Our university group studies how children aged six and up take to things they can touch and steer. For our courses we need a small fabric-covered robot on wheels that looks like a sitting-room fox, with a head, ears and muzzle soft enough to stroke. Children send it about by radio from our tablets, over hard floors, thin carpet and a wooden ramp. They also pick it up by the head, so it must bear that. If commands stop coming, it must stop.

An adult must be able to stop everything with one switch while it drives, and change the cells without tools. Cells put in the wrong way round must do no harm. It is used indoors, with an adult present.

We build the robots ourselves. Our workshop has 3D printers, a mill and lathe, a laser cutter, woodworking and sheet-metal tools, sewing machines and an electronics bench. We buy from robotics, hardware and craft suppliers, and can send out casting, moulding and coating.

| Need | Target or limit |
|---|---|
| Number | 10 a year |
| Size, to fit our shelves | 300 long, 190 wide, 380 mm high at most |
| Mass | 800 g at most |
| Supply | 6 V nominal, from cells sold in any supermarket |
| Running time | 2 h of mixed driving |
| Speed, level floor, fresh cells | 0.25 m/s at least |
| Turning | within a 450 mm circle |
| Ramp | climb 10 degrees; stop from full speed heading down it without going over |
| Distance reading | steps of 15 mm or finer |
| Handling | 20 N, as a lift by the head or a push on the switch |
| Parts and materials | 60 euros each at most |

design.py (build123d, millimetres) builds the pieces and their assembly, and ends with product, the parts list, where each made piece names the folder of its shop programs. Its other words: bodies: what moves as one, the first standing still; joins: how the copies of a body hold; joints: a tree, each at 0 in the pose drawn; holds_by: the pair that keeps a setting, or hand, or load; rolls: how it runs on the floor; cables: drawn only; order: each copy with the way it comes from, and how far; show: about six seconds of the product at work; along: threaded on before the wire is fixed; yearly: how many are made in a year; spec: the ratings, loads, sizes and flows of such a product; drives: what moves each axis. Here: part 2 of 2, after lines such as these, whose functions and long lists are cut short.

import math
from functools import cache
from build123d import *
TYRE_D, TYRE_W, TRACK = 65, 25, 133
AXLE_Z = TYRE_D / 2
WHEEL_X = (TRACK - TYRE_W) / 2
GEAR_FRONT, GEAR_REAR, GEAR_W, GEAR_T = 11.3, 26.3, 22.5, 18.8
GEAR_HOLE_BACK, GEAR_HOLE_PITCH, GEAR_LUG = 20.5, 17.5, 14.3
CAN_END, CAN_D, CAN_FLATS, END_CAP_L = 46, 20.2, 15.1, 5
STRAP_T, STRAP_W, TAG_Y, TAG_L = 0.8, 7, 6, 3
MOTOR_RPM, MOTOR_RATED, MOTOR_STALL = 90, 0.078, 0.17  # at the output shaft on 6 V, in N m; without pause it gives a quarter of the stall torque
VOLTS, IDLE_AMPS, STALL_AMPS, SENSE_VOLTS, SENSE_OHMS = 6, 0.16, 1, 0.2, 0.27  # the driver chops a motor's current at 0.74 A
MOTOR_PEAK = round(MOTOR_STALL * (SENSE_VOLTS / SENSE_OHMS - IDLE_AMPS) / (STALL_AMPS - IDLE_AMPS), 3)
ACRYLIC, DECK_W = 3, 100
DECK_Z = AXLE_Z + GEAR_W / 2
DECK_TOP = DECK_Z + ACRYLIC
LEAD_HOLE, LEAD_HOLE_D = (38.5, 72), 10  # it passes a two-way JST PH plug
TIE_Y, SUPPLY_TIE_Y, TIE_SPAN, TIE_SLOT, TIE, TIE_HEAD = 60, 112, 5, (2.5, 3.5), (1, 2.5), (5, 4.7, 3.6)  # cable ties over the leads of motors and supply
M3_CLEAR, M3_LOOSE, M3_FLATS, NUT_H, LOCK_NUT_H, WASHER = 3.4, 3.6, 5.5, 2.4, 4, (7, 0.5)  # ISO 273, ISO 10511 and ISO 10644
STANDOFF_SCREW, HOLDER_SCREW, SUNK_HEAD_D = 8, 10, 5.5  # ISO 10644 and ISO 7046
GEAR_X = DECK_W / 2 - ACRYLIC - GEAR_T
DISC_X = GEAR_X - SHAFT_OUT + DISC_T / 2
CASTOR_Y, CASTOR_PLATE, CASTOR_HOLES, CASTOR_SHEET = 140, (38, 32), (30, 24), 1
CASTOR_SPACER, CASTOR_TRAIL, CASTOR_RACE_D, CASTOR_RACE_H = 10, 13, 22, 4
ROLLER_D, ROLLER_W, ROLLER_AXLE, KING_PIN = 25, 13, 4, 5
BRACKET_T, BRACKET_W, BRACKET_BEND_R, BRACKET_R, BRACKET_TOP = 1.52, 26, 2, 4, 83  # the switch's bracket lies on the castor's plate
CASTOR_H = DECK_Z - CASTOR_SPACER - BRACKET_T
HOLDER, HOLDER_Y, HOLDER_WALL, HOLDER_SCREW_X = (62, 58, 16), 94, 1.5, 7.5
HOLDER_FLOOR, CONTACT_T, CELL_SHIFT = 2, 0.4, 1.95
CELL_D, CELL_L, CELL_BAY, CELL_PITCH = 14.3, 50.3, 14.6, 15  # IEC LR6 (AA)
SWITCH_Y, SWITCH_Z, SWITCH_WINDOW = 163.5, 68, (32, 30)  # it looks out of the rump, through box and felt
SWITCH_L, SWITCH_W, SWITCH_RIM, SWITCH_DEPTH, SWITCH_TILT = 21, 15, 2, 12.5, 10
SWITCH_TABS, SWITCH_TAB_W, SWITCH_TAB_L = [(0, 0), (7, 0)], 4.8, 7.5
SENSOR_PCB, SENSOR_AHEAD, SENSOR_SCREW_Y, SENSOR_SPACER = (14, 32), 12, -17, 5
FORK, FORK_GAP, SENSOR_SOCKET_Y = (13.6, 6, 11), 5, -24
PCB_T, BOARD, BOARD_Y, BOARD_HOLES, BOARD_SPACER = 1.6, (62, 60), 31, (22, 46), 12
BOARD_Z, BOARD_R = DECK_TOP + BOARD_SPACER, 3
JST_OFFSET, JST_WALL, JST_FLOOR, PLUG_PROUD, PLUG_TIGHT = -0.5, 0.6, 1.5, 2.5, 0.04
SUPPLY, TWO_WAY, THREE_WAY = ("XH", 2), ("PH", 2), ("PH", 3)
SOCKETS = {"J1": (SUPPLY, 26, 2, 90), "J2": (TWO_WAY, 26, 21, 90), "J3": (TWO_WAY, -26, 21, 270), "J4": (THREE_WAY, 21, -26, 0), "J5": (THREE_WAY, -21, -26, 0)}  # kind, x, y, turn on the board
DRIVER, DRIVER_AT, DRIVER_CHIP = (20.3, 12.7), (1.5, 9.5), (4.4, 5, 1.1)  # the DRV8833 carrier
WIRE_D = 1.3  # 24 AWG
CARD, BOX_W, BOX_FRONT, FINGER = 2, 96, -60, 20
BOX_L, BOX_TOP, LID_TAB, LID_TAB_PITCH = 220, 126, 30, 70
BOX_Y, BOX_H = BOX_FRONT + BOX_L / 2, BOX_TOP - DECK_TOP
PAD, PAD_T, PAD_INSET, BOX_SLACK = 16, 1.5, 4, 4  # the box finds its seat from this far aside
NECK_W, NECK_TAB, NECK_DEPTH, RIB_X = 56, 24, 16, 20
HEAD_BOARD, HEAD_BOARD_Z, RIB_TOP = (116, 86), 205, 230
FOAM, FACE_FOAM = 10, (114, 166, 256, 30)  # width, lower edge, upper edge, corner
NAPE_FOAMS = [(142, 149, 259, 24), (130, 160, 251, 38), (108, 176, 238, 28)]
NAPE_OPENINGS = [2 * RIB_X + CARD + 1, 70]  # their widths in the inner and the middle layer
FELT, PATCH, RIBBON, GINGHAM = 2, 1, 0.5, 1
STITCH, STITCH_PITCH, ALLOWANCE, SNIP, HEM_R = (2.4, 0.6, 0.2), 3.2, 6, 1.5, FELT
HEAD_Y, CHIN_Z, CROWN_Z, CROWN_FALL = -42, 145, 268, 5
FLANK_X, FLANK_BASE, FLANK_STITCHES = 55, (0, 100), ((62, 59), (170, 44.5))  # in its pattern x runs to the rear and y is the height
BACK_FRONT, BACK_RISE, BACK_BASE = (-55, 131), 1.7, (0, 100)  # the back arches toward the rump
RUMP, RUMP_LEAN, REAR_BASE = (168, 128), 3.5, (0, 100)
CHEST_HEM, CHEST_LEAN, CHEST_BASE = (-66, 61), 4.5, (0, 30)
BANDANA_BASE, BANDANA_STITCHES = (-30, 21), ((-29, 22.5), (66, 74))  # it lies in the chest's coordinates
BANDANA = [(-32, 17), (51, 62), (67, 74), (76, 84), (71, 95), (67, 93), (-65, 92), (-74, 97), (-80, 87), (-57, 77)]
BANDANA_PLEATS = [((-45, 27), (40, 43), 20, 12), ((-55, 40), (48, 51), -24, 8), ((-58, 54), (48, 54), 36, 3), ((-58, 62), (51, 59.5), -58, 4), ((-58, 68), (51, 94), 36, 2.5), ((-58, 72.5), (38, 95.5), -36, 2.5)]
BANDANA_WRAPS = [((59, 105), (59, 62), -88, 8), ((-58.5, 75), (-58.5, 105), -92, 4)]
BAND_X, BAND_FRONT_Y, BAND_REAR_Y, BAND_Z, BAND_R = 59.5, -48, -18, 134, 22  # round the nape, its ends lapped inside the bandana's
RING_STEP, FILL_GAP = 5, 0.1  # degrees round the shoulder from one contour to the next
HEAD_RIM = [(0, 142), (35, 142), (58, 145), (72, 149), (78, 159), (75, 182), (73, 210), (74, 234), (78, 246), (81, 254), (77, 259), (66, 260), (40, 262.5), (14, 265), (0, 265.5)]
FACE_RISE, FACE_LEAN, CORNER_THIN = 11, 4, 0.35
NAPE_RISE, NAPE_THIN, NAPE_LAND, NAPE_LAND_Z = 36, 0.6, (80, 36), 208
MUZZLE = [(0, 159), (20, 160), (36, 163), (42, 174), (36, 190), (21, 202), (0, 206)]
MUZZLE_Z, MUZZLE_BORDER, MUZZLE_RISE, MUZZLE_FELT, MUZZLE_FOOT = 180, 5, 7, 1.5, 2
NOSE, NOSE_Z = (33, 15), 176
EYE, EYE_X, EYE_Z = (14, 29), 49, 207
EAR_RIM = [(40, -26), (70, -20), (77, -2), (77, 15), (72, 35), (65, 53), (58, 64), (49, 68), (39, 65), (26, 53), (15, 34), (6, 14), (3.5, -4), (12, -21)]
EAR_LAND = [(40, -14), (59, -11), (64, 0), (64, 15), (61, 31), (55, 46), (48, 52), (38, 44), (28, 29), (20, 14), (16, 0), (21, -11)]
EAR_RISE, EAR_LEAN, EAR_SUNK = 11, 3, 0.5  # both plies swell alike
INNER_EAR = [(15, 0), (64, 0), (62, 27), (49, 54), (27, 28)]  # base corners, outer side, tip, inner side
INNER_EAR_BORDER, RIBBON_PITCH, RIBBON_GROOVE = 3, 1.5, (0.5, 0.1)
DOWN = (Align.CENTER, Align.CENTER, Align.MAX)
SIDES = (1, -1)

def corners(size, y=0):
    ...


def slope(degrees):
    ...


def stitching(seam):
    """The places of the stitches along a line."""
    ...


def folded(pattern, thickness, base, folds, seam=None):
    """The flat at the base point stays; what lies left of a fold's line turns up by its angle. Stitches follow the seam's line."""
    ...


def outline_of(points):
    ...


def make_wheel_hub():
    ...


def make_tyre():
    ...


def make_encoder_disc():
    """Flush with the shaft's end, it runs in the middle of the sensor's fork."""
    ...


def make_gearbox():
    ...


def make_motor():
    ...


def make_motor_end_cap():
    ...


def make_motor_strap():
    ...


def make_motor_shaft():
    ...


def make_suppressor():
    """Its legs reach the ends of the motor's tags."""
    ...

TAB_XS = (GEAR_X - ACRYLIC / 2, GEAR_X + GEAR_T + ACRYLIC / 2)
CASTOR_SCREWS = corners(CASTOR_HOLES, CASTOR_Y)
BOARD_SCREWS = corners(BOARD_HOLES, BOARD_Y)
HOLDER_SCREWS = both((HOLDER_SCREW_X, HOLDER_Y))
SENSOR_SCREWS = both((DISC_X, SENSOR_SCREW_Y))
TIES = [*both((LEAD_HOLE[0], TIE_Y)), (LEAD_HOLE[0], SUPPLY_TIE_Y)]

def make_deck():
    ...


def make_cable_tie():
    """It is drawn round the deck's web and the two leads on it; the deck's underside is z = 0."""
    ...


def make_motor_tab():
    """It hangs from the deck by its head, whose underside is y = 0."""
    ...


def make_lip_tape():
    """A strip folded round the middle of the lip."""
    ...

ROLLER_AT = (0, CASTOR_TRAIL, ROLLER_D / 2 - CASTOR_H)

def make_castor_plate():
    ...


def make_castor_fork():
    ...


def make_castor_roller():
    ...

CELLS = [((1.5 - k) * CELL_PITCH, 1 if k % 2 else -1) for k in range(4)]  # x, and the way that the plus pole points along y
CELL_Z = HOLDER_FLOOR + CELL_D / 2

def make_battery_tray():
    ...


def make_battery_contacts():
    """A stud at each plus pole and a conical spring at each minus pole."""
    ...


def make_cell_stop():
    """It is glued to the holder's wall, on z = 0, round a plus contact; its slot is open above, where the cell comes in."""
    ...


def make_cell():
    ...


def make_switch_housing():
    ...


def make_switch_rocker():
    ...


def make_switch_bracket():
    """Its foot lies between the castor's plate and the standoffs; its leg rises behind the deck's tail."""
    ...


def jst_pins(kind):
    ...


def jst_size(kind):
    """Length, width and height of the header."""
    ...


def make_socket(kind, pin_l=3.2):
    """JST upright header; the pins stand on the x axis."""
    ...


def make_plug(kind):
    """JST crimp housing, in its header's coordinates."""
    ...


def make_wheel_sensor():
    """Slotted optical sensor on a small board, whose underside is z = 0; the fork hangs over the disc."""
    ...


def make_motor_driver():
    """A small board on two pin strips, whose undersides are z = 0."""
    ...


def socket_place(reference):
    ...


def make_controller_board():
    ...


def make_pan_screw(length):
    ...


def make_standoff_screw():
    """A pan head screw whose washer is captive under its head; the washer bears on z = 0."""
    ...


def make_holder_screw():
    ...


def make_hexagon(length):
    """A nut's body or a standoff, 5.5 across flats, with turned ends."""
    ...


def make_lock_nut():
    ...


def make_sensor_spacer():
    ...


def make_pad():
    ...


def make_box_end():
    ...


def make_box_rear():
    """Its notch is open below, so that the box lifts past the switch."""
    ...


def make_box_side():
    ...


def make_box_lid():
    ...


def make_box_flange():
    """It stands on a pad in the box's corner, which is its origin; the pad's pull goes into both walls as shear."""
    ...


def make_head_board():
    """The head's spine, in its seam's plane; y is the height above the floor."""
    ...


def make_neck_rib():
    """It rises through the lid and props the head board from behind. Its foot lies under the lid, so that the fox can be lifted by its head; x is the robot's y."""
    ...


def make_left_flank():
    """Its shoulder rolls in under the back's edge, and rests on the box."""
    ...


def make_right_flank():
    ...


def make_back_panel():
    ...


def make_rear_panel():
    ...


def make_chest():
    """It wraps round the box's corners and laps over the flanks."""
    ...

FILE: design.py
def make_bandana():
    """Polyester gingham, whose edges the laser seals. It is tacked to the chest at its point, and its pleats are tacked at their ends."""
    return folded(outline_of(BANDANA), GINGHAM, BANDANA_BASE, BANDANA_PLEATS + BANDANA_WRAPS, BANDANA_STITCHES)


def make_bandana_band():
    """The bandana's ends, which close round the nape."""
    with BuildPart() as band:
        with BuildSketch():
            with BuildLine():
                FilletPolyline((BAND_X, BAND_FRONT_Y), (BAND_X, BAND_REAR_Y), (-BAND_X, BAND_REAR_Y), (-BAND_X, BAND_FRONT_Y), radius=BAND_R)
                offset(amount=GINGHAM, side=Side.LEFT)
            make_face()
        extrude(amount=CHIN_Z - BAND_Z)
    return band.part


# ================================================================ padded felt: each panel's seam lies on z = 0 and it swells toward +z
def loop(points):
    """A smooth closed outline, anticlockwise from the middle of its lower side."""
    return Edge.make_spline([Vector(p) for p in [*points, points[0]]], [Vector(1, 0, 0)] * 2, scale=False)


def mirrored(half):
    return loop([*half, *[(-x, y) for x, y in half[-2:0:-1]]])


def oval(size, x, y, fullness=2.0):
    turns = [math.radians(a) for a in range(-90, 270, 5)]
    radii = [(abs(math.cos(t)) ** fullness + abs(math.sin(t)) ** fullness) ** (-1 / fullness) / 2 for t in turns]
    return loop([(x + size[0] * r * math.cos(t), y + size[1] * r * math.sin(t)) for t, r in zip(turns, radii)])


def ramp(value, start, end):
    """0 at start, 1 at end, smooth between."""
    t = min(max((value - start) / (end - start), 0), 1)
    return t * t * (3 - 2 * t)


def contours(rim, land, rise, fullness, count, step=RING_STEP):
    """Rings from just under the rim up to the land. rise(point): the crown's height there; fullness(rim point): 2 a round shoulder, 5 a square one."""
    edges, near = [rim @ (k / count) for k in range(count)], range(-(count // 16), count // 16 + 1)
    spokes = [(edge, sum((edges[(k + j) % count] for j in near), Vector()) / len(near), land @ (k / count)) for k, edge in enumerate(edges)]
    rings = [[edge - Vector(0, 0, rise(edges[0]) * math.radians(step)) for edge in edges]]
    for angle in range(0, 91, step):
        across, up, ring = abs(math.cos(math.radians(angle))), math.sin(math.radians(angle)), []
        for edge, eased, middle in spokes:
            reach = (across ** fullness(edge) + up ** fullness(edge)) ** (-1 / fullness(edge))
            out = reach * across
            point = middle + (eased - middle) * out + (edge - eased) * out**3  # the rim's corners fade inward
            ring.append(Vector(point.X, point.Y, rise(point) * reach * up))
        rings.append(ring)
    return rings


def pad(rings, wall=0.0):
    """The solid lofted through the rings, each point moved outward by wall."""
    sections = []
    for i, ring in enumerate(rings):
        points = []
        for k, point in enumerate(ring):
            climb = sum(((rings[j + 1][k] - rings[j][k]).normalized() for j in (i - 1, i) if 0 <= j < len(rings) - 1), Vector())
            normal = Vector(0, 0, 1) if ring is rings[-1] else (ring[(k + 1) % len(ring)] - ring[k - 1]).cross(climb).normalized()
            points.append(point + normal * wall)
        sections.append(Wire([Edge.make_spline(points, periodic=True, parameters=list(range(len(points) + 1)))]))
    return Solid.make_loft(sections)


def above(height=0):
    """What is kept of a panel: all over its seam's plane, from this height up."""
    return Solid.make_box(600, 600, 100, Plane((-300, height, 0)))


def panel(rings, wall, kept):
    with BuildPart() as felt:
        add(pad(rings, wall))
        add(kept, mode=Mode.INTERSECT)
        add(pad(rings), mode=Mode.SUBTRACT)
    return felt.part


def other_hand(part):
    with BuildPart() as twin:
        add(mirror(part, about=Plane.YZ, mode=Mode.PRIVATE))
    return twin.part


def head_fullness(round_side):
    return lambda p: round_side + (4.5 - round_side) * ramp(p.Y, 190, 270) + 0.4 * ramp(p.Y, 175, 140)


def thinning(p):
    """A pillow thins toward its sides."""
    return 1 - CORNER_THIN * ramp(abs(p.X), MUZZLE[3][0] + 1, 95)


@cache
def face_rings():
    return contours(mirrored(HEAD_RIM), mirrored(MUZZLE), lambda p: (FACE_RISE + (p.Y - MUZZLE_Z) * slope(FACE_LEAN)) * thinning(p), head_fullness(2.2), 96)


@cache
def nape_rings():
    return contours(mirrored(HEAD_RIM), oval(NAPE_LAND, 0, NAPE_LAND_Z), lambda p: NAPE_RISE * (1 - NAPE_THIN * ramp(abs(p.Y - NAPE_LAND_Z), NAPE_LAND[1] / 2 + 1, 55) * ramp(abs(p.X), 10, 85)), head_fullness(2.6), 96)


@cache
def make_face_panel():
    return panel(face_rings(), FELT, above(CHIN_Z))


def make_nape_panel():
    return panel(nape_rings(), FELT, above(CHIN_Z))


def foam_layer(width, low, high, radius, opening=0):
    """With an opening it straddles the neck ribs."""
    with BuildPart() as layer:
        with BuildSketch():
            with Locations((0, (low + high) / 2)):
                RectangleRounded(width, high - low, radius)
            if opening:
                with Locations((0, RIB_TOP + 1)):
                    RectangleRounded(opening, RIB_TOP, 1, align=(Align.CENTER, Align.MAX), mode=Mode.SUBTRACT)
        extrude(amount=FOAM)
    return layer.part


def make_face_foam():
    return foam_layer(*FACE_FOAM)


def make_inner_nape_foam():
    return foam_layer(*NAPE_FOAMS[0], NAPE_OPENINGS[0])


def make_middle_nape_foam():
    return foam_layer(*NAPE_FOAMS[1], NAPE_OPENINGS[1])


def make_outer_nape_foam():
    return foam_layer(*NAPE_FOAMS[2])


@cache
def ear_rings():
    """x runs outward along the crown, y up from it."""
    return contours(loop(EAR_RIM), loop(EAR_LAND), lambda p: EAR_RISE - p.Y * slope(EAR_LEAN), lambda p: 2, 64)


@cache
def make_left_ear_front():
    """Turned round, it is the right ear's back as well."""
    return panel(ear_rings(), FELT, above())


@cache
def make_right_ear_front():
    """Turned round, it is the left ear's back as well."""
    return other_hand(make_left_ear_front())


def make_right_ear_back():
    return make_left_ear_front()


def make_left_ear_back():
    return make_right_ear_front()


@cache
def make_left_ear_filling():
    half = pad(ear_rings(), -FILL_GAP) & above(1)
    with BuildPart() as filling:
        add(half)
        mirror(about=Plane.XY)
    return filling.part


def make_right_ear_filling():
    return other_hand(make_left_ear_filling())


def inner_ear_pattern():
    inner, outer, outer_side, tip, inner_side = INNER_EAR
    with BuildSketch(mode=Mode.PRIVATE) as pattern:
        with BuildLine():
            Line(inner, outer)
            ThreePointArc(outer, outer_side, tip)
            ThreePointArc(tip, inner_side, inner)
        make_face()
        fillet(pattern.vertices(), 1.5)
    return pattern.sketch


def make_inner_ear():
    """The stitches run through, so that it serves either ear."""
    with BuildPart() as patch:
        extrude(inner_ear_pattern(), amount=PATCH, dir=(0, 0, 1))
        seams = inner_ear_pattern().wire().offset_2d(-INNER_EAR_BORDER).edges().filter_by(GeomType.CIRCLE)
        with Locations((0, 0, 0), (0, 0, PATCH)), Locations(*[stitch for seam in seams for stitch in stitching(seam)[1:-1]]):
            Box(*STITCH[:2], 2 * STITCH[2], mode=Mode.SUBTRACT)
    return patch.part


@cache
def muzzle_rings():
    rim = [(x * (1 - MUZZLE_BORDER / MUZZLE[3][0]), MUZZLE_Z + (z - MUZZLE_Z) * 0.78) for x, z in MUZZLE]
    return contours(mirrored(rim), oval((NOSE[0] + 1, NOSE[1] + 1), 0, NOSE_Z, 2.6), lambda p: MUZZLE_RISE, lambda p: 1.5, 56)


def muzzle_dome(outline, depth):
    """The muzzle's inner face: a dome that runs out in a fillet onto the flat outline."""
    with BuildPart(mode=Mode.PRIVATE) as dome:
        extrude(Face(Wire([outline])), amount=depth, dir=(0, 0, -1))
        add(pad(muzzle_rings()))
        fillet(dome.faces().filter_by(Plane.XY).sort_by(Axis.Z)[1].inner_wires()[0].edges(), MUZZLE_FOOT)
    return dome.part


def make_muzzle():
    with BuildPart() as muzzle:
        with BuildSketch():
            make_face([mirrored(MUZZLE)])
        extrude(amount=MUZZLE_FELT)  # stitched border
        chamfer(muzzle.edges().filter_by(GeomType.BSPLINE).sort_by(Axis.Z)[-1], MUZZLE_FELT / 2)
        add(pad(muzzle_rings(), MUZZLE_FELT) & above())
        add(muzzle_dome(oval((100, 70), 0, MUZZLE_Z), 5), mode=Mode.SUBTRACT)
    return muzzle.part


def make_muzzle_filling():
    with BuildPart() as filling:
        add(pad(muzzle_rings(), -FILL_GAP))
        add(above(), mode=Mode.INTERSECT)
    return filling.part


def ribbon_oval(length, width, end_radius):
    """Two long arcs joined by round ends."""
    with BuildPart() as patch:
        with BuildSketch():
            half, centre = width / 2, length / 2 - end_radius
            radius = (centre**2 + half**2 - end_radius**2) / (2 * (half - end_radius))
            x, y = centre * radius / (radius - end_radius), half - radius + (radius - half) * radius / (radius - end_radius)
            with BuildLine():
                for side in SIDES:
                    ThreePointArc((-x, side * y), (0, side * half), (x, side * y))
                    ThreePointArc((side * x, -y), (side * length / 2, 0), (side * x, y))
            make_face()
        extrude(amount=RIBBON)
        with Locations((0, 0, RIBBON)), GridLocations(RIBBON_PITCH, 0, int(length / RIBBON_PITCH) - 1, 1):  # the ribs of its weave
            Box(RIBBON_GROOVE[0], width + 1, RIBBON_GROOVE[1], align=DOWN, mode=Mode.SUBTRACT)
    return patch.part


def make_eye():
    return ribbon_oval(EYE[1], EYE[0], 5.5)


def make_nose():
    return ribbon_oval(*NOSE, 6)


# ================================================================ places
def facing(origin, normal, x_dir):
    return Plane(origin, x_dir=x_dir, z_dir=normal).location


def forward(y):
    return facing((0, y, 0), (0, -1, 0), (1, 0, 0))


def rearward(y):
    return facing((0, y, 0), (0, 1, 0), (-1, 0, 0))


def outward(side, x, y=0, z=AXLE_Z):
    """z outward on that side, x forward."""
    return facing((side * x, y, z), (side, 0, 0), (0, -1, 0))


def upright(x, y, z):
    """z toward the robot's left, y up."""
    return facing((x, y, z), (1, 0, 0), (0, 1, 0))


def from_below(x, y, z):
    return Location((x, y, z), (180, 0, 0))


def ear(side):
    return Location((0, HEAD_Y, CROWN_Z - EAR_SUNK), (0, side * CROWN_FALL, 0))


def eye(side):
    point, normal = max(make_face_panel().find_intersection_points(Axis((side * EYE_X, EYE_Z, 0), (0, 0, 1))), key=lambda hit: hit[0].Z)
    return forward(HEAD_Y) * facing(point - normal * 0.05, normal, Vector(1, 0, 0).cross(normal))


ON_FACE = forward(HEAD_Y) * Location((0, MUZZLE_Z, FACE_RISE + FELT), (FACE_LEAN, 0, 0)) * Location((0, -MUZZLE_Z))
ON_EAR = forward(0) * Location((0, 0, EAR_RISE + FELT), (-EAR_LEAN, 0, 0))
ON_CHEST = Location((0, *CHEST_HEM), (90 - CHEST_LEAN, 0, 0))
SENSOR_Z = DECK_TOP + SENSOR_SPACER
CASTOR = Location((0, CASTOR_Y, CASTOR_H))
HOLDER_AT = Location((0, HOLDER_Y, DECK_TOP), 180)
SWITCH = facing((0, SWITCH_Y, SWITCH_Z), (0, 1, 0), (0, 0, 1))
MOTOR_SCREWS = [(side, AXLE_Z + level * GEAR_HOLE_PITCH / 2) for side in SIDES for level in SIDES]
DECK_SEATS = [Location((x, y, DECK_TOP)) for x, y in CASTOR_SCREWS] + [from_below(x, y, DECK_Z) for x, y in BOARD_SCREWS]
PLATE_SEATS = [from_below(x, y, CASTOR_H - CASTOR_SHEET) for x, y in CASTOR_SCREWS] + [Location((x, y, BOARD_Z + PCB_T)) for x, y in BOARD_SCREWS]
BOX_CORNERS = [Location(corner, turn) for corner, turn in zip(corners((BOX_W - 2 * CARD, BOX_L - 2 * CARD), BOX_Y), (90, 0, 180, 270))]
PADS = [corner * Location((PAD_INSET + PAD / 2, PAD_INSET + PAD / 2, DECK_TOP)) for corner in BOX_CORNERS]
ON_BOARD = {reference: Location((0, BOARD_Y, BOARD_Z + PCB_T)) * socket_place(reference) for reference in SOCKETS}
ON_SENSOR = [Location((side * DISC_X, SENSOR_SOCKET_Y, SENSOR_Z + PCB_T)) for side in SIDES]

if __name__ == "__main__":
    tyre, hub, nut, screw = make_tyre(), make_wheel_hub(), make_lock_nut(), make_standoff_screw()
    assembly = Compound(children=[
        Location((0, 0, DECK_Z)) * make_deck(),  # Deck-1
        Location((0, 0, DECK_Z)) * make_lip_tape(),  # Lip tape-1
        *[upright(side * x - ACRYLIC / 2, GEAR_HOLE_BACK, DECK_TOP) * make_motor_tab() for side in SIDES for x in TAB_XS],  # Motor tab
        *[outward(side, GEAR_X) * make_gearbox() for side in SIDES],  # Gearbox
        *[outward(side, GEAR_X) * make_motor() for side in SIDES],  # Motor
        *[outward(side, GEAR_X) * make_motor_end_cap() for side in SIDES],  # Motor end cap
        *[outward(side, GEAR_X) * make_motor_strap() for side in SIDES],  # Motor strap
        *[outward(side, GEAR_X) * make_motor_shaft() for side in SIDES],  # Output shaft
        *[outward(side, GEAR_X) * make_suppressor() for side in SIDES],  # Suppressor
        *[Location((x, y, DECK_Z), 180 if x > 0 else 0) * make_cable_tie() for x, y in TIES],  # Cable tie
        *[outward(side, DECK_W / 2, GEAR_HOLE_BACK, z) * make_pan_screw(30) for side, z in MOTOR_SCREWS],  # Gearbox screw
        *[outward(side, GEAR_X - ACRYLIC, GEAR_HOLE_BACK, z) * Rotation(180, 0, 30) * nut for side, z in MOTOR_SCREWS],  # Lock nut
        *[outward(side, DISC_X) * make_encoder_disc() for side in SIDES],  # Encoder disc
        *[outward(side, WHEEL_X) * hub for side in SIDES],  # Wheel hub
        *[outward(side, WHEEL_X) * tyre for side in SIDES],  # Tyre
        CASTOR * make_castor_plate(),  # Castor plate-1
        CASTOR * make_castor_fork(),  # Castor fork-1
        CASTOR * Location(ROLLER_AT, (0, 90, 0)) * make_castor_roller(),  # Castor roller-1
        CASTOR * make_switch_bracket(),  # Switch bracket-1
        *[Location((x, y, CASTOR_H + BRACKET_T)) * make_hexagon(CASTOR_SPACER) for x, y in CASTOR_SCREWS],  # Castor standoff
        HOLDER_AT * make_battery_tray(),  # Battery holder-1
        HOLDER_AT * make_battery_contacts(),  # Battery contacts-1
        *[HOLDER_AT * facing((x, way * (HOLDER[1] / 2 - HOLDER_WALL), CELL_Z), (0, -way, 0), (way, 0, 0)) * make_cell_stop() for x, way in CELLS],  # Cell stop
        *[HOLDER_AT * facing((x, way * (CELL_SHIFT - CELL_L / 2), CELL_Z), (0, way, 0), (1, 0, 0)) * make_cell() for x, way in CELLS],  # Cell
        *[Location((x, y, DECK_TOP + HOLDER_FLOOR)) * make_holder_screw() for x, y in HOLDER_SCREWS],  # Holder screw
        *[from_below(x, y, DECK_Z) * nut for x, y in HOLDER_SCREWS + SENSOR_SCREWS],  # Lock nut
        SWITCH * make_switch_housing(),  # Power switch-1
        SWITCH * make_switch_rocker(),  # Switch rocker-1
        *[Location((side * DISC_X, 0, SENSOR_Z)) * make_wheel_sensor() for side in SIDES],  # Wheel sensor
        *[Location((x, y, DECK_TOP)) * make_sensor_spacer() for x, y in SENSOR_SCREWS],  # Sensor spacer
        *[Location((x, y, SENSOR_Z + PCB_T)) * make_pan_screw(14) for x, y in SENSOR_SCREWS],  # Sensor screw
        *[Location((x, y, DECK_TOP)) * make_hexagon(BOARD_SPACER) for x, y in BOARD_SCREWS],  # Board standoff
        *[seat * screw for seat in DECK_SEATS + PLATE_SEATS],  # Standoff screw
        Location((0, BOARD_Y, BOARD_Z)) * make_controller_board(),  # Controller board-1
        Location((0, BOARD_Y, BOARD_Z + PCB_T)) * Location(DRIVER_AT) * make_motor_driver(),  # Motor driver-1
        ON_BOARD["J1"] * make_socket(SUPPLY),  # Supply socket-1
        *[ON_BOARD[j] * make_socket(TWO_WAY) for j in ("J2", "J3")],  # Two-way socket
        *[ON_BOARD[j] * make_socket(THREE_WAY) for j in ("J4", "J5")],  # Three-way socket
        ON_BOARD["J1"] * make_plug(SUPPLY),  # Supply plug-1
        *[ON_BOARD[j] * make_plug(TWO_WAY) for j in ("J2", "J3")],  # Two-way plug
        *[place * make_plug(THREE_WAY) for place in (ON_BOARD["J4"], ON_BOARD["J5"], *ON_SENSOR)],  # Three-way plug
        *[place * make_pad() for place in PADS],  # Hook pad
        *[place * Location((0, 0, PAD_T)) * make_pad() for place in PADS],  # Loop pad
        Location((0, 0, DECK_TOP)) * forward(BOX_FRONT + CARD) * make_box_end(),  # Box end-1
        Location((0, 0, DECK_TOP)) * forward(BOX_FRONT + BOX_L) * make_box_rear(),  # Box rear-1
        *[upright(x, BOX_Y, DECK_TOP) * make_box_side() for x in (BOX_W / 2 - CARD, -BOX_W / 2)],  # Box side
        Location((0, BOX_Y, BOX_TOP - CARD)) * make_box_lid(),  # Box lid-1
        *[corner * Location((0, 0, DECK_TOP + 2 * PAD_T)) * make_box_flange() for corner in BOX_CORNERS],  # Box flange
        forward(HEAD_Y + CARD / 2) * make_head_board(),  # Head board-1
        *[upright(side * RIB_X - CARD / 2, 0, 0) * make_neck_rib() for side in SIDES],  # Neck rib
        upright(FLANK_X, 0, 0) * make_left_flank(),  # Left flank-1
        outward(-1, FLANK_X, 0, 0) * make_right_flank(),  # Right flank-1
        Location((0, *BACK_FRONT), (BACK_RISE, 0, 0)) * make_back_panel(),  # Back panel-1
        Location((0, *RUMP), (RUMP_LEAN, 0, 0)) * rearward(0) * Location((0, -RUMP[1])) * make_rear_panel(),  # Rear panel-1
        ON_CHEST * make_chest(),  # Chest-1
        forward(HEAD_Y) * make_face_panel(),  # Face panel-1
        rearward(HEAD_Y) * make_nape_panel(),  # Nape panel-1
        forward(HEAD_Y - CARD / 2) * make_face_foam(),  # Face foam-1
        rearward(HEAD_Y + CARD / 2) * make_inner_nape_foam(),  # Inner nape foam-1
        rearward(HEAD_Y + CARD / 2 + FOAM) * make_middle_nape_foam(),  # Middle nape foam-1
        rearward(HEAD_Y + CARD / 2 + 2 * FOAM) * make_outer_nape_foam(),  # Outer nape foam-1
        ear(1) * forward(0) * make_left_ear_front(),  # Left ear front-1
        ear(1) * rearward(0) * make_left_ear_back(),  # Left ear back-1
        ear(1) * forward(0) * make_left_ear_filling(),  # Left ear filling-1
        ear(-1) * forward(0) * make_right_ear_front(),  # Right ear front-1
        ear(-1) * rearward(0) * make_right_ear_back(),  # Right ear back-1
        ear(-1) * forward(0) * make_right_ear_filling(),  # Right ear filling-1
        ear(1) * ON_EAR * make_inner_ear(),  # Inner ear-1
        ear(-1) * ON_EAR * Location((0, 0, PATCH), (0, 180, 0)) * make_inner_ear(),  # Inner ear-2
        ON_FACE * make_muzzle(),  # Muzzle-1
        ON_FACE * make_muzzle_filling(),  # Muzzle filling-1
        ON_FACE * Location((0, NOSE_Z, MUZZLE_RISE + MUZZLE_FELT)) * make_nose(),  # Nose-1
        *[eye(side) * make_eye() for side in SIDES],  # Eye
        ON_CHEST * Location((0, 0, FELT)) * make_bandana(),  # Bandana-1
        Location((0, 0, BAND_Z)) * make_bandana_band(),  # Bandana band-1
    ])


# ================================================================ product
ORANGE, CREAM, BROWN, RED, KRAFT = "#cd8236 felt", "#e9e5dc felt", "#553833 fabric", "#d8465a fabric", "#c79f6c card"
GEARMOTOR = "TT gear motor 1:120, 3-6 V, 90 rpm, 1 A stalled, shaft on both sides"
WHEEL_NAME = "TT wheel 65 x 25, five-spoke ABS hub with rubber tyre, push fit on the 5.4 x 3.7 double-flat shaft"
CASTOR_NAME = "swivel castor, top plate 38 x 32, 25 x 13 nylon, 10 kg"
HOLDER_NAME = "battery holder 4 x AA, 62 x 58 x 16, leads, 6 V"
SWITCH_NAME = "rectangular rocker switch 21 x 15, cut-out 19.2 x 13, 1-pole, 6 A"
PAD_NAME = "self-adhesive hook-and-loop tape, 16 x 16"


def made(material, finish, *names, like=None):
    return {name: {"folder": (like or name).lower().replace(" ", "_"), "material": material, "finish": finish} for name in names}


def bought(name, material, finish, grams, **more):
    return {"bought": name, "material": material, "finish": finish, "grams": grams, **more}


def standoff(length, metal, grams):
    threads = [{"male": False, "d": 3, "pitch": 0.5, "from": [0, 0, end], "to": [0, 0, abs(end - min(length / 2, 8))]} for end in (0, length)]
    return bought(f"hexagon standoff M3 x {length}, female-female, 5.5 across flats, {metal}", metal, metal, grams, threads=threads)


def bought_screw(name, start, end, grams):
    return bought(name, "zinc steel", "zinc steel", grams, threads=[{"male": True, "d": 3, "pitch": 0.5, "from": [0, 0, start], "to": [0, 0, end]}])


def filling(grams):
    return bought(f"polyester fibre toy filling, {grams} g", "polyester felt wadding", "white felt", grams)


PIECES = {
    **made("acrylic", "clear", "Deck", "Motor tab"),
    **made("aluminium 5052-H32", "aluminium", "Switch bracket"),
    **made("FR4", "green", "Controller board"),
    **made("abs", "red plastic", "Cell stop"),
    **made("card", KRAFT, "Box end", "Box rear", "Box side", "Box lid", "Box flange", "Head board", "Neck rib"),
    **made("foam", "white foam", "Face foam", "Inner nape foam", "Middle nape foam", "Outer nape foam"),
    **made("felt", ORANGE, "Left flank", "Right flank", "Back panel", "Rear panel", "Face panel", "Nape panel", "Left ear front", "Right ear front"),
    **made("felt", ORANGE, "Right ear back", like="Left ear front"),
    **made("felt", ORANGE, "Left ear back", like="Right ear front"),
    **made("felt", CREAM, "Chest", "Muzzle", "Inner ear"),
    **made("fabric", BROWN, "Eye", "Nose"),
    **made("fabric", RED, "Bandana", "Bandana band"),
    "Wheel hub": bought(WHEEL_NAME, "abs", "#e8cf0c plastic", 12),
    "Tyre": bought(WHEEL_NAME, "rubber", "black rubber", 19),
    "Encoder disc": bought("TT encoder disc 26 x 3, 20 slots, push fit on the 5.4 x 3.7 double-flat shaft", "abs", "black plastic", 1.3),
    "Gearbox": bought(GEARMOTOR, "abs", "#e8cf0c plastic", 11),
    "Motor": bought(GEARMOTOR, "zinc steel", "zinc steel", 15),
    "Motor end cap": bought(GEARMOTOR, "nylon", "black plastic", 2),
    "Motor strap": bought(GEARMOTOR, "pc", "clear", 0.4, flexible=True),
    "Output shaft": bought(GEARMOTOR, "nylon", "white plastic", 1),
    "Suppressor": bought("ceramic disc capacitor 100 nF 50 V, tinned copper legs", "copper", "#c9772f plastic", 0.1),
    "Cable tie": bought("cable tie 2.5 x 100, nylon, 80 N", "pa66", "natural white nylon", 0.3, flexible=True),
    "Castor plate": bought(CASTOR_NAME, "zinc steel", "zinc steel", 15),
    "Castor fork": bought(CASTOR_NAME, "zinc steel", "zinc steel", 13),
    "Castor roller": bought(CASTOR_NAME, "nylon", "white plastic", 6),
    "Battery holder": bought(HOLDER_NAME, "abs", "black plastic", 14),
    "Battery contacts": bought(HOLDER_NAME, "spring steel, nickel plated", "nickel", 2, flexible=True),
    "Cell": {"bought": "CELL AA", "grams": 23},
    "Power switch": bought(SWITCH_NAME, "pa66", "black plastic", 2.8),
    "Switch rocker": bought(SWITCH_NAME, "pa66", "black plastic", 0.9),
    "Wheel sensor": bought("slotted optical speed sensor module, 5 mm gap, 3.3 V 15 mA", "FR4", "#1c3f94 plastic", 3),
    "Motor driver": bought("DRV8833 dual motor driver carrier, 2 x 8 pins, current sense pins brought out, 2.7-10.8 V, 1.2 A and 2 A peak a motor", "FR4", "#1f6b3a plastic", 1.5),
    "Supply socket": bought("JST XH header B2B-XH-A, 3 A", "pa66", "white plastic", 0.3),
    "Two-way socket": bought("JST PH header B2B-PH-K, 2 A", "pa66", "white plastic", 0.15),
    "Three-way socket": bought("JST PH header B3B-PH-K, 2 A", "pa66", "white plastic", 0.2),
    "Supply plug": bought("JST XH plug XHP-2 with crimp contacts, 3 A", "pa66", "white plastic", 0.2),
    "Two-way plug": bought("JST PH plug PHR-2 with crimp contacts, 2 A", "pa66", "white plastic", 0.1),

    "Three-way plug": bought("JST PH plug PHR-3 with crimp contacts, 2 A", "pa66", "white plastic", 0.15),
    "Castor standoff": standoff(CASTOR_SPACER, "brass", 1.8),
    "Board standoff": standoff(BOARD_SPACER, "aluminium", 0.7),
    "Sensor spacer": bought("nylon spacer sleeve 3.2 x 6 x 5", "nylon", "white plastic", 0.1),
    "Gearbox screw": {"bought": "ISO7045 M3x30"},
    "Sensor screw": {"bought": "ISO7045 M3x14"},
    "Standoff screw": bought_screw("cross-recessed pan head screw with captive washer, ISO 10644 M3 x 8", 0, WASHER[1] - STANDOFF_SCREW, 0.9),
    "Holder screw": bought_screw("cross-recessed countersunk screw, ISO 7046 M3 x 10", -2, -HOLDER_SCREW, 0.6),
    "Lock nut": {"bought": "ISO10511 M3"},
    "Hook pad": bought(PAD_NAME, "nylon fabric", "black fabric", 0.2),
    "Loop pad": bought(PAD_NAME, "nylon fabric", "black fabric", 0.2),
    "Lip tape": bought("masking tape, 27 wide", "paper", "#cfd4cb card", 0.1, flexible=True),
    "Left ear filling": filling(2),
    "Right ear filling": filling(2),
    "Muzzle filling": filling(0.4),
}


def copies(name, *numbers):
    return [f"{name}-{n}" for n in numbers or (1,)]


def put(names, way=None, travel=30):
    return {"put": names, **({"from": way, "travel": travel} if way else {})}


def joined(how, first, *others):
    return [[first, other, how] for other in others]


ABOVE, BELOW, AHEAD, BEHIND, LEFT, RIGHT = (0, 0, 1), (0, 0, -1), (0, -1, 0), (0, 1, 0), (1, 0, 0), (-1, 0, 0)
HANDS = ((1, "left", LEFT, RIGHT), (2, "right", RIGHT, LEFT))  # copy, name, outward, inward


def drive_steps(n, hand, out, inward):
    return [
        {"group": f"{hand} drive", "steps": [put([f"{part}-{n}" for part in ("Gearbox", "Motor", "Motor end cap", "Motor strap", "Output shaft")]), put(copies("Encoder disc", n), inward, 12), put(copies("Suppressor", n), BEHIND, 10)]},
        put(copies("Motor tab", 2 * n - 1, 2 * n), ABOVE, 35),
        put([f"@{hand} drive"], BELOW, 40),
        put(copies("Gearbox screw", 2 * n - 1, 2 * n), out, 35),
        put(copies("Lock nut", 2 * n - 1, 2 * n), inward, 5.5),
    ]


def ear_steps(n, hand, out, inward):
    name = f"{hand.capitalize()} ear"
    steps = [put(copies(f"{name} front")), put(copies("Inner ear", n), AHEAD), put(copies(f"{name} filling"), BEHIND), put(copies(f"{name} back"), BEHIND)]
    return [{"group": f"{hand} ear", "steps": steps}, put([f"@{hand} ear"], ABOVE)]


SOLDERED = ["Motor driver-1", "Supply socket-1", *copies("Two-way socket", 1, 2), *copies("Three-way socket", 1, 2)]
ORDER = [
    put(["Deck-1"]),
    put(["Lip tape-1"], AHEAD),
    *[step for hand in HANDS for step in drive_steps(*hand)],
    {"group": "castor", "steps": [
        put(copies("Castor standoff", 1, 2, 3, 4)),
        put(["Switch bracket-1"], BELOW, 60),
        put(["Castor plate-1", "Castor fork-1", "Castor roller-1"], BELOW),
        put(copies("Standoff screw", 9, 10, 11, 12), BELOW),
    ]},
    put(["@castor"], BELOW, 50),
    put(copies("Standoff screw", 1, 2, 3, 4), ABOVE),
    put(["Power switch-1", "Switch rocker-1"], BEHIND),
    {"group": "holder", "steps": [
        put(["Battery holder-1", "Battery contacts-1"]),
        put(copies("Cell stop", 1, 3), AHEAD, 12),
        put(copies("Cell stop", 2, 4), BEHIND, 12),
    ]},
    put(["@holder"], ABOVE),
    put(copies("Holder screw", 1, 2), ABOVE),
    put(copies("Lock nut", 5, 6), BELOW),
    put(copies("Sensor spacer", 1, 2), ABOVE),
    put(copies("Wheel sensor", 1, 2), ABOVE),
    put(copies("Sensor screw", 1, 2), ABOVE),
    put(copies("Lock nut", 7, 8), BELOW),
    put(copies("Three-way plug", 3, 4), ABOVE),
    {"group": "controller", "steps": [
        put(["Controller board-1"]),
        put(SOLDERED, ABOVE),
        put(copies("Board standoff", 1, 2, 3, 4), BELOW),
        put(copies("Standoff screw", 13, 14, 15, 16), ABOVE),
    ]},
    put(["@controller"], ABOVE),
    put(copies("Standoff screw", 5, 6, 7, 8), BELOW),
    put(["Supply plug-1", *copies("Two-way plug", 1, 2), *copies("Three-way plug", 1, 2)], ABOVE),
    put(copies("Cable tie", 1, 2, 3), ABOVE),
    put(copies("Cell", 1, 2, 3, 4), ABOVE),
    *[put([f"Wheel hub-{n}", f"Tyre-{n}"], out, 20) for n, _, out, _ in HANDS],
    put(copies("Hook pad", 1, 2, 3, 4), ABOVE),
    {"group": "box", "steps": [put(["Box lid-1"]), put(copies("Neck rib", 1, 2), BELOW, 110), put(["Box side-1"], LEFT), put(["Box side-2"], RIGHT), put(["Box end-1"], AHEAD), put(["Box rear-1"], BEHIND), put(copies("Box flange", 1, 2, 3, 4), BELOW), put(copies("Loop pad", 1, 2, 3, 4), BELOW)]},
    put(["@box"], ABOVE, 60),
    {"group": "cover", "steps": [put(["Back panel-1"]), put(["Rear panel-1"], BELOW), put(["Left flank-1"], LEFT), put(["Right flank-1"], RIGHT), put(["Chest-1"], AHEAD)]},
    put(["@cover"], ABOVE, 190),
    put(["Head board-1"], ABOVE, 110),
    put(["Bandana-1"], AHEAD, 40),
    put(["Bandana band-1"], BEHIND, 50),
    put(["Face foam-1"], AHEAD),
    {"group": "face", "steps": [put(["Face panel-1"]), put(["Muzzle filling-1", "Eye-1", "Eye-2"], AHEAD), put(["Muzzle-1"], AHEAD), put(["Nose-1"], AHEAD)]},
    put(["@face"], AHEAD, 40),
    *[put([f"{layer} nape foam-1"], BEHIND) for layer in ("Inner", "Middle", "Outer")],
    put(["Nape panel-1"], BEHIND, 50),
    *[step for hand in HANDS for step in ear_steps(*hand)],
]

JOINS = [
    # Wheel and disc are pushed onto the shaft's flats.
    *[join for n in (1, 2) for join in joined("press", f"Output shaft-{n}", f"Wheel hub-{n}", f"Encoder disc-{n}")],
    # The capacitor is soldered to the brass tags, which are part of the end cap
    *[[f"Motor end cap-{n}", f"Suppressor-{n}", "solder"] for n in (1, 2)],
    *joined("tie", "Deck-1", *copies("Cable tie", 1, 2, 3)),
    *joined("snap", "Switch bracket-1", "Power switch-1"),
    *joined("snap", "Battery holder-1", *copies("Cell", 1, 2, 3, 4)),
    *joined("glue", "Battery holder-1", *copies("Cell stop", 1, 2, 3, 4)),
    *joined("glue", "Deck-1", "Lip tape-1", *copies("Hook pad", 1, 2, 3, 4)),
    *joined("solder", "Controller board-1", *SOLDERED),
    # The plugs are held by their contacts and a detent, and pull out by hand
    *joined("press", "Supply plug-1", "Supply socket-1"),
    *[[f"Two-way plug-{n}", f"Two-way socket-{n}", "press"] for n in (1, 2)],
    *[[f"Three-way plug-{n}", socket, "press"] for n, socket in enumerate(copies("Three-way socket", 1, 2) + copies("Wheel sensor", 1, 2), 1)],
    *[join for n in (1, 2, 3, 4) for join in joined("glue", f"Box flange-{n}", f"Loop pad-{n}", f"Box side-{2 - n % 2}", "Box end-1" if n < 3 else "Box rear-1")],
    *[join for side in copies("Box side", 1, 2) for join in joined("glue", side, "Box end-1", "Box rear-1")],
    *joined("glue", "Box lid-1", *copies("Box side", 1, 2), "Box end-1", "Box rear-1", "Head board-1", *copies("Neck rib", 1, 2)),
    *joined("glue", "Box end-1", *copies("Neck rib", 1, 2)),
    *joined("glue", "Head board-1", *copies("Neck rib", 1, 2), "Face foam-1", "Inner nape foam-1"),
    *joined("glue", "Middle nape foam-1", "Inner nape foam-1", "Outer nape foam-1"),
    # The sewn cover lies on both upper edges of the box, and the band sews it to the head.
    *joined("sew", "Back panel-1", "Rear panel-1", "Bandana band-1"),
    *[join for flank in ("Left flank-1", "Right flank-1") for join in joined("sew", flank, "Back panel-1", "Rear panel-1", "Chest-1")],
    *joined("sew", "Bandana-1", "Chest-1", "Bandana band-1"),
    *joined("sew", "Face panel-1", "Nape panel-1", "Muzzle-1", "Left ear front-1", "Right ear front-1"),
    *joined("sew", "Nape panel-1", "Left ear back-1", "Right ear back-1", "Bandana band-1"),
    *joined("sew", "Left ear front-1", "Left ear back-1", "Inner ear-1"),
    *joined("sew", "Right ear front-1", "Right ear back-1", "Inner ear-2"),
    *joined("glue", "Face panel-1", "Face foam-1", *copies("Eye", 1, 2)),
    *joined("glue", "Muzzle-1", "Nose-1"),
]


def lead(colour, *stations):
    return {"d": WIRE_D, "finish": f"{colour} plastic", "through": [["frame", [round(v, 2) for v in point], list(way)] for point, way in stations]}


def wire_end(place, kind, pin):
    """Where a wire leaves its plug."""
    return tuple((place * Location((jst_pins(kind)[pin][0], JST_OFFSET, jst_size(kind)[2] + PLUG_PROUD))).position)


def under_tie(side, pin):
    """The x of each of two leads under a cable tie."""
    return side * (LEAD_HOLE[0] + (-0.55, 0.55)[pin] * WIRE_D)


def into_plug(x, y, plug, rise):
    """Up beside the board, over its edge and down into a plug."""
    way = (plug[0] - x, plug[1] - y, 0)
    return ((x, y, plug[2]), ABOVE), (((x + plug[0]) / 2, (y + plug[1]) / 2, plug[2] + rise), tuple(round(v, 2) for v in Vector(way).normalized())), (plug, BELOW)


def motor_lead(side, pin):
    """From a solder tag up through the deck, forward under the cable tie, and over the board's edge into the motor's plug."""
    tag = (side * (GEAR_X + GEAR_T / 2), CAN_END + END_CAP_L + TAG_L, AXLE_Z + (TAG_Y, -TAG_Y)[pin])
    x, plug = under_tie(side, pin), wire_end(ON_BOARD["J2" if side > 0 else "J3"], TWO_WAY, pin)
    edge, bend = LEAD_HOLE[1] - LEAD_HOLE_D / 2, (ON_DECK - tag[2]) / 2
    turning = ((x, edge, tag[2]), BEHIND), ((x, edge + bend, tag[2] + bend), ABOVE)
    tied = [((x, y, ON_DECK), AHEAD) for y in (edge, TIE_Y - TIE[1])]
    rising = (x, TIE_Y - TIE[1] - WIRE_BEND, ON_DECK + WIRE_BEND), ABOVE
    return lead(("red", "black")[pin], (tag, BEHIND), *turning, *tied, rising, *into_plug(x, plug[1], plug, 6))


def sensor_lead(side, pin):
    """One arch from the sensor's plug straight back into the plug on the board's front edge."""
    low, high = wire_end(ON_SENSOR[side < 0], THREE_WAY, pin), wire_end(ON_BOARD["J4" if side > 0 else "J5"], THREE_WAY, pin)
    return lead(("red", "black", "yellow")[pin], (low, ABOVE), *into_plug(*low[:2], high, (high[1] - low[1]) / 2))


def supply_run(pin):
    """Round the holder's rear corner, forward under the cable tie, and over the motor's leads into the supply plug."""
    x, plug = under_tie(1, pin), wire_end(ON_BOARD["J1"], SUPPLY, pin)
    tied = [((x, SUPPLY_TIE_Y + end * TIE[1], ON_DECK), AHEAD) for end in SIDES]
    over = ((x, LEAD_HOLE[1], BOARD_Z + 2 * pin), (0, -1, 0.6)), ((x - 6, plug[1] + 14, plug[2] + 12 + 2 * pin), (-0.4, -1, 0))
    return ((x - WIRE_BEND, HOLDER_REAR + WIRE_BEND + pin * WIRE_D, ON_DECK + 4), (1, 0, -0.3)), *tied, *over, (plug, BELOW)


ON_DECK, WIRE_BEND, HOLDER_REAR = DECK_TOP + WIRE_D / 2, 4, HOLDER_Y + HOLDER[1] / 2
PLUS, MINUS = [(-x, HOLDER_REAR, DECK_TOP + CELL_Z) for x in (CELLS[0][0], CELLS[-1][0])]
SWITCHED, COMMON = [(0, SWITCH_Y - SWITCH_DEPTH - SWITCH_TAB_L, SWITCH_Z + x) for x, _ in SWITCH_TABS]

# Rails
#   6 V, 2.4 A at most: four AA cells, the 6 A rocker switch in the red lead, socket J1, a 2 A resettable fuse. The switch, in the rump, is the stop: it cuts the drives.
#     The black lead returns through the polarity guard Q1, a transistor of 5 milliohms, which blocks cells that are put in the wrong way round.
#   3.3 V, 0.4 A: regulator U2 behind the step-up stage U3, for the radio controller U1 and the sensors. It holds down to 2 V on the cells; the motor driver lets go at 2.6 V.
# Loads
#   Left motor, 0.16 A free: bridge A of the motor driver (2 A peak), which keeps its own dead time and chops at 0.74 A in starts, reversals and stalls; resettable fuse F2, which holds 0.3 A and opens on a jam; J2, red and black lead.
#   Right motor: bridge B, F3, J3. A shorted bridge is the brake.
#   Left wheel sensor, 15 mA: J4, three leads, input IO5 of U1. Right wheel sensor: J5, input IO4. The cells' voltage: input IO3.
# No lead passes over a flange of the box, so the box lifts off past them all.
CABLES = [
    lead("red", (PLUS, BEHIND), ((PLUS[0] + 8, HOLDER_REAR + 6, PLUS[2] + 6), (1, 0.2, 1)), ((-6, COMMON[1] - 9, COMMON[2] - 2), (1, 1, 0.6)), (COMMON, BEHIND)),
    lead("red", (SWITCHED, AHEAD), ((10, HOLDER_REAR + 8, SWITCH_Z - 6), (1, -0.5, -0.6)), *supply_run(1)),
    lead("black", (MINUS, BEHIND), ((MINUS[0] + WIRE_BEND, HOLDER_REAR + WIRE_BEND, MINUS[2] - 1), (1, 0, -0.3)), *supply_run(0)),
    *[motor_lead(side, pin) for side in SIDES for pin in (0, 1)],
    *[sensor_lead(side, pin) for side in SIDES for pin in (0, 1, 2)],
]

product = {
    "name": "Fox robot",
    "yearly": 10,
    "pieces": PIECES,
    "bodies": {
        "frame": ["Deck-1"],
        **{f"{hand} wheel": [f"{part}-{n}" for part in ("Output shaft", "Encoder disc", "Wheel hub", "Tyre")] for n, hand, *_ in HANDS},
        "castor fork": ["Castor fork-1"],
        "castor roller": ["Castor roller-1"],
        "rocker": ["Switch rocker-1"],
    },
    "joins": JOINS,
    "joints": [
        *[{"name": f"{hand} wheel", "type": "hinge", "on": "frame", "moves": f"{hand} wheel", "at": [out[0] * TRACK / 2, 0, AXLE_Z], "axis": [1, 0, 0]} for _, hand, out, _ in HANDS],
        {"name": "castor swivel", "type": "hinge", "on": "frame", "moves": "castor fork", "at": [0, CASTOR_Y, CASTOR_H], "axis": [0, 0, 1]},
        {"name": "castor roller", "type": "hinge", "on": "castor fork", "moves": "castor roller", "at": [0, CASTOR_Y + CASTOR_TRAIL, ROLLER_D / 2], "axis": [1, 0, 0]},
        {"name": "power switch", "type": "hinge", "on": "frame", "moves": "rocker", "at": [0, SWITCH_Y + SWITCH_RIM / 2, SWITCH_Z], "axis": [1, 0, 0], "range": [0, 2 * SWITCH_TILT], "holds_by": ["Switch rocker-1", "Power switch-1"]},
    ],
    # The rated torque is for runs of seconds; a 10 degree slope asks 0.022 N m, which the motor and its fuse give without pause. The peak is that at the driver's current limit.
    "drives": [{"joint": f"{hand} wheel", "by": [f"Gearbox-{n}", f"Output shaft-{n}"], "rated": MOTOR_RATED, "peak": MOTOR_PEAK, "speed": 6 * MOTOR_RPM} for n, hand, *_ in HANDS],
    "rolls": {"along": [0, -1, 0], "wheels": [["left wheel", "Tyre-1"], ["right wheel", "Tyre-2"], ["castor roller", "Castor roller-1"]]},
    "cables": CABLES,
    "order": ORDER,
    "show": [
        {"move": {"power switch": 2 * SWITCH_TILT}, "seconds": 0.4},
        {"move": {"roll": 400}, "seconds": 2},
        {"move": {"roll": 360, "castor swivel": 180}, "seconds": 0.6},
        {"move": {"roll": -40}, "seconds": 2},
        {"move": {"roll": 0, "castor swivel": 360}, "seconds": 0.6},
    ],
    "spec": {"grams": 680, "volts": VOLTS, "size": [259, 166, 333]},
}
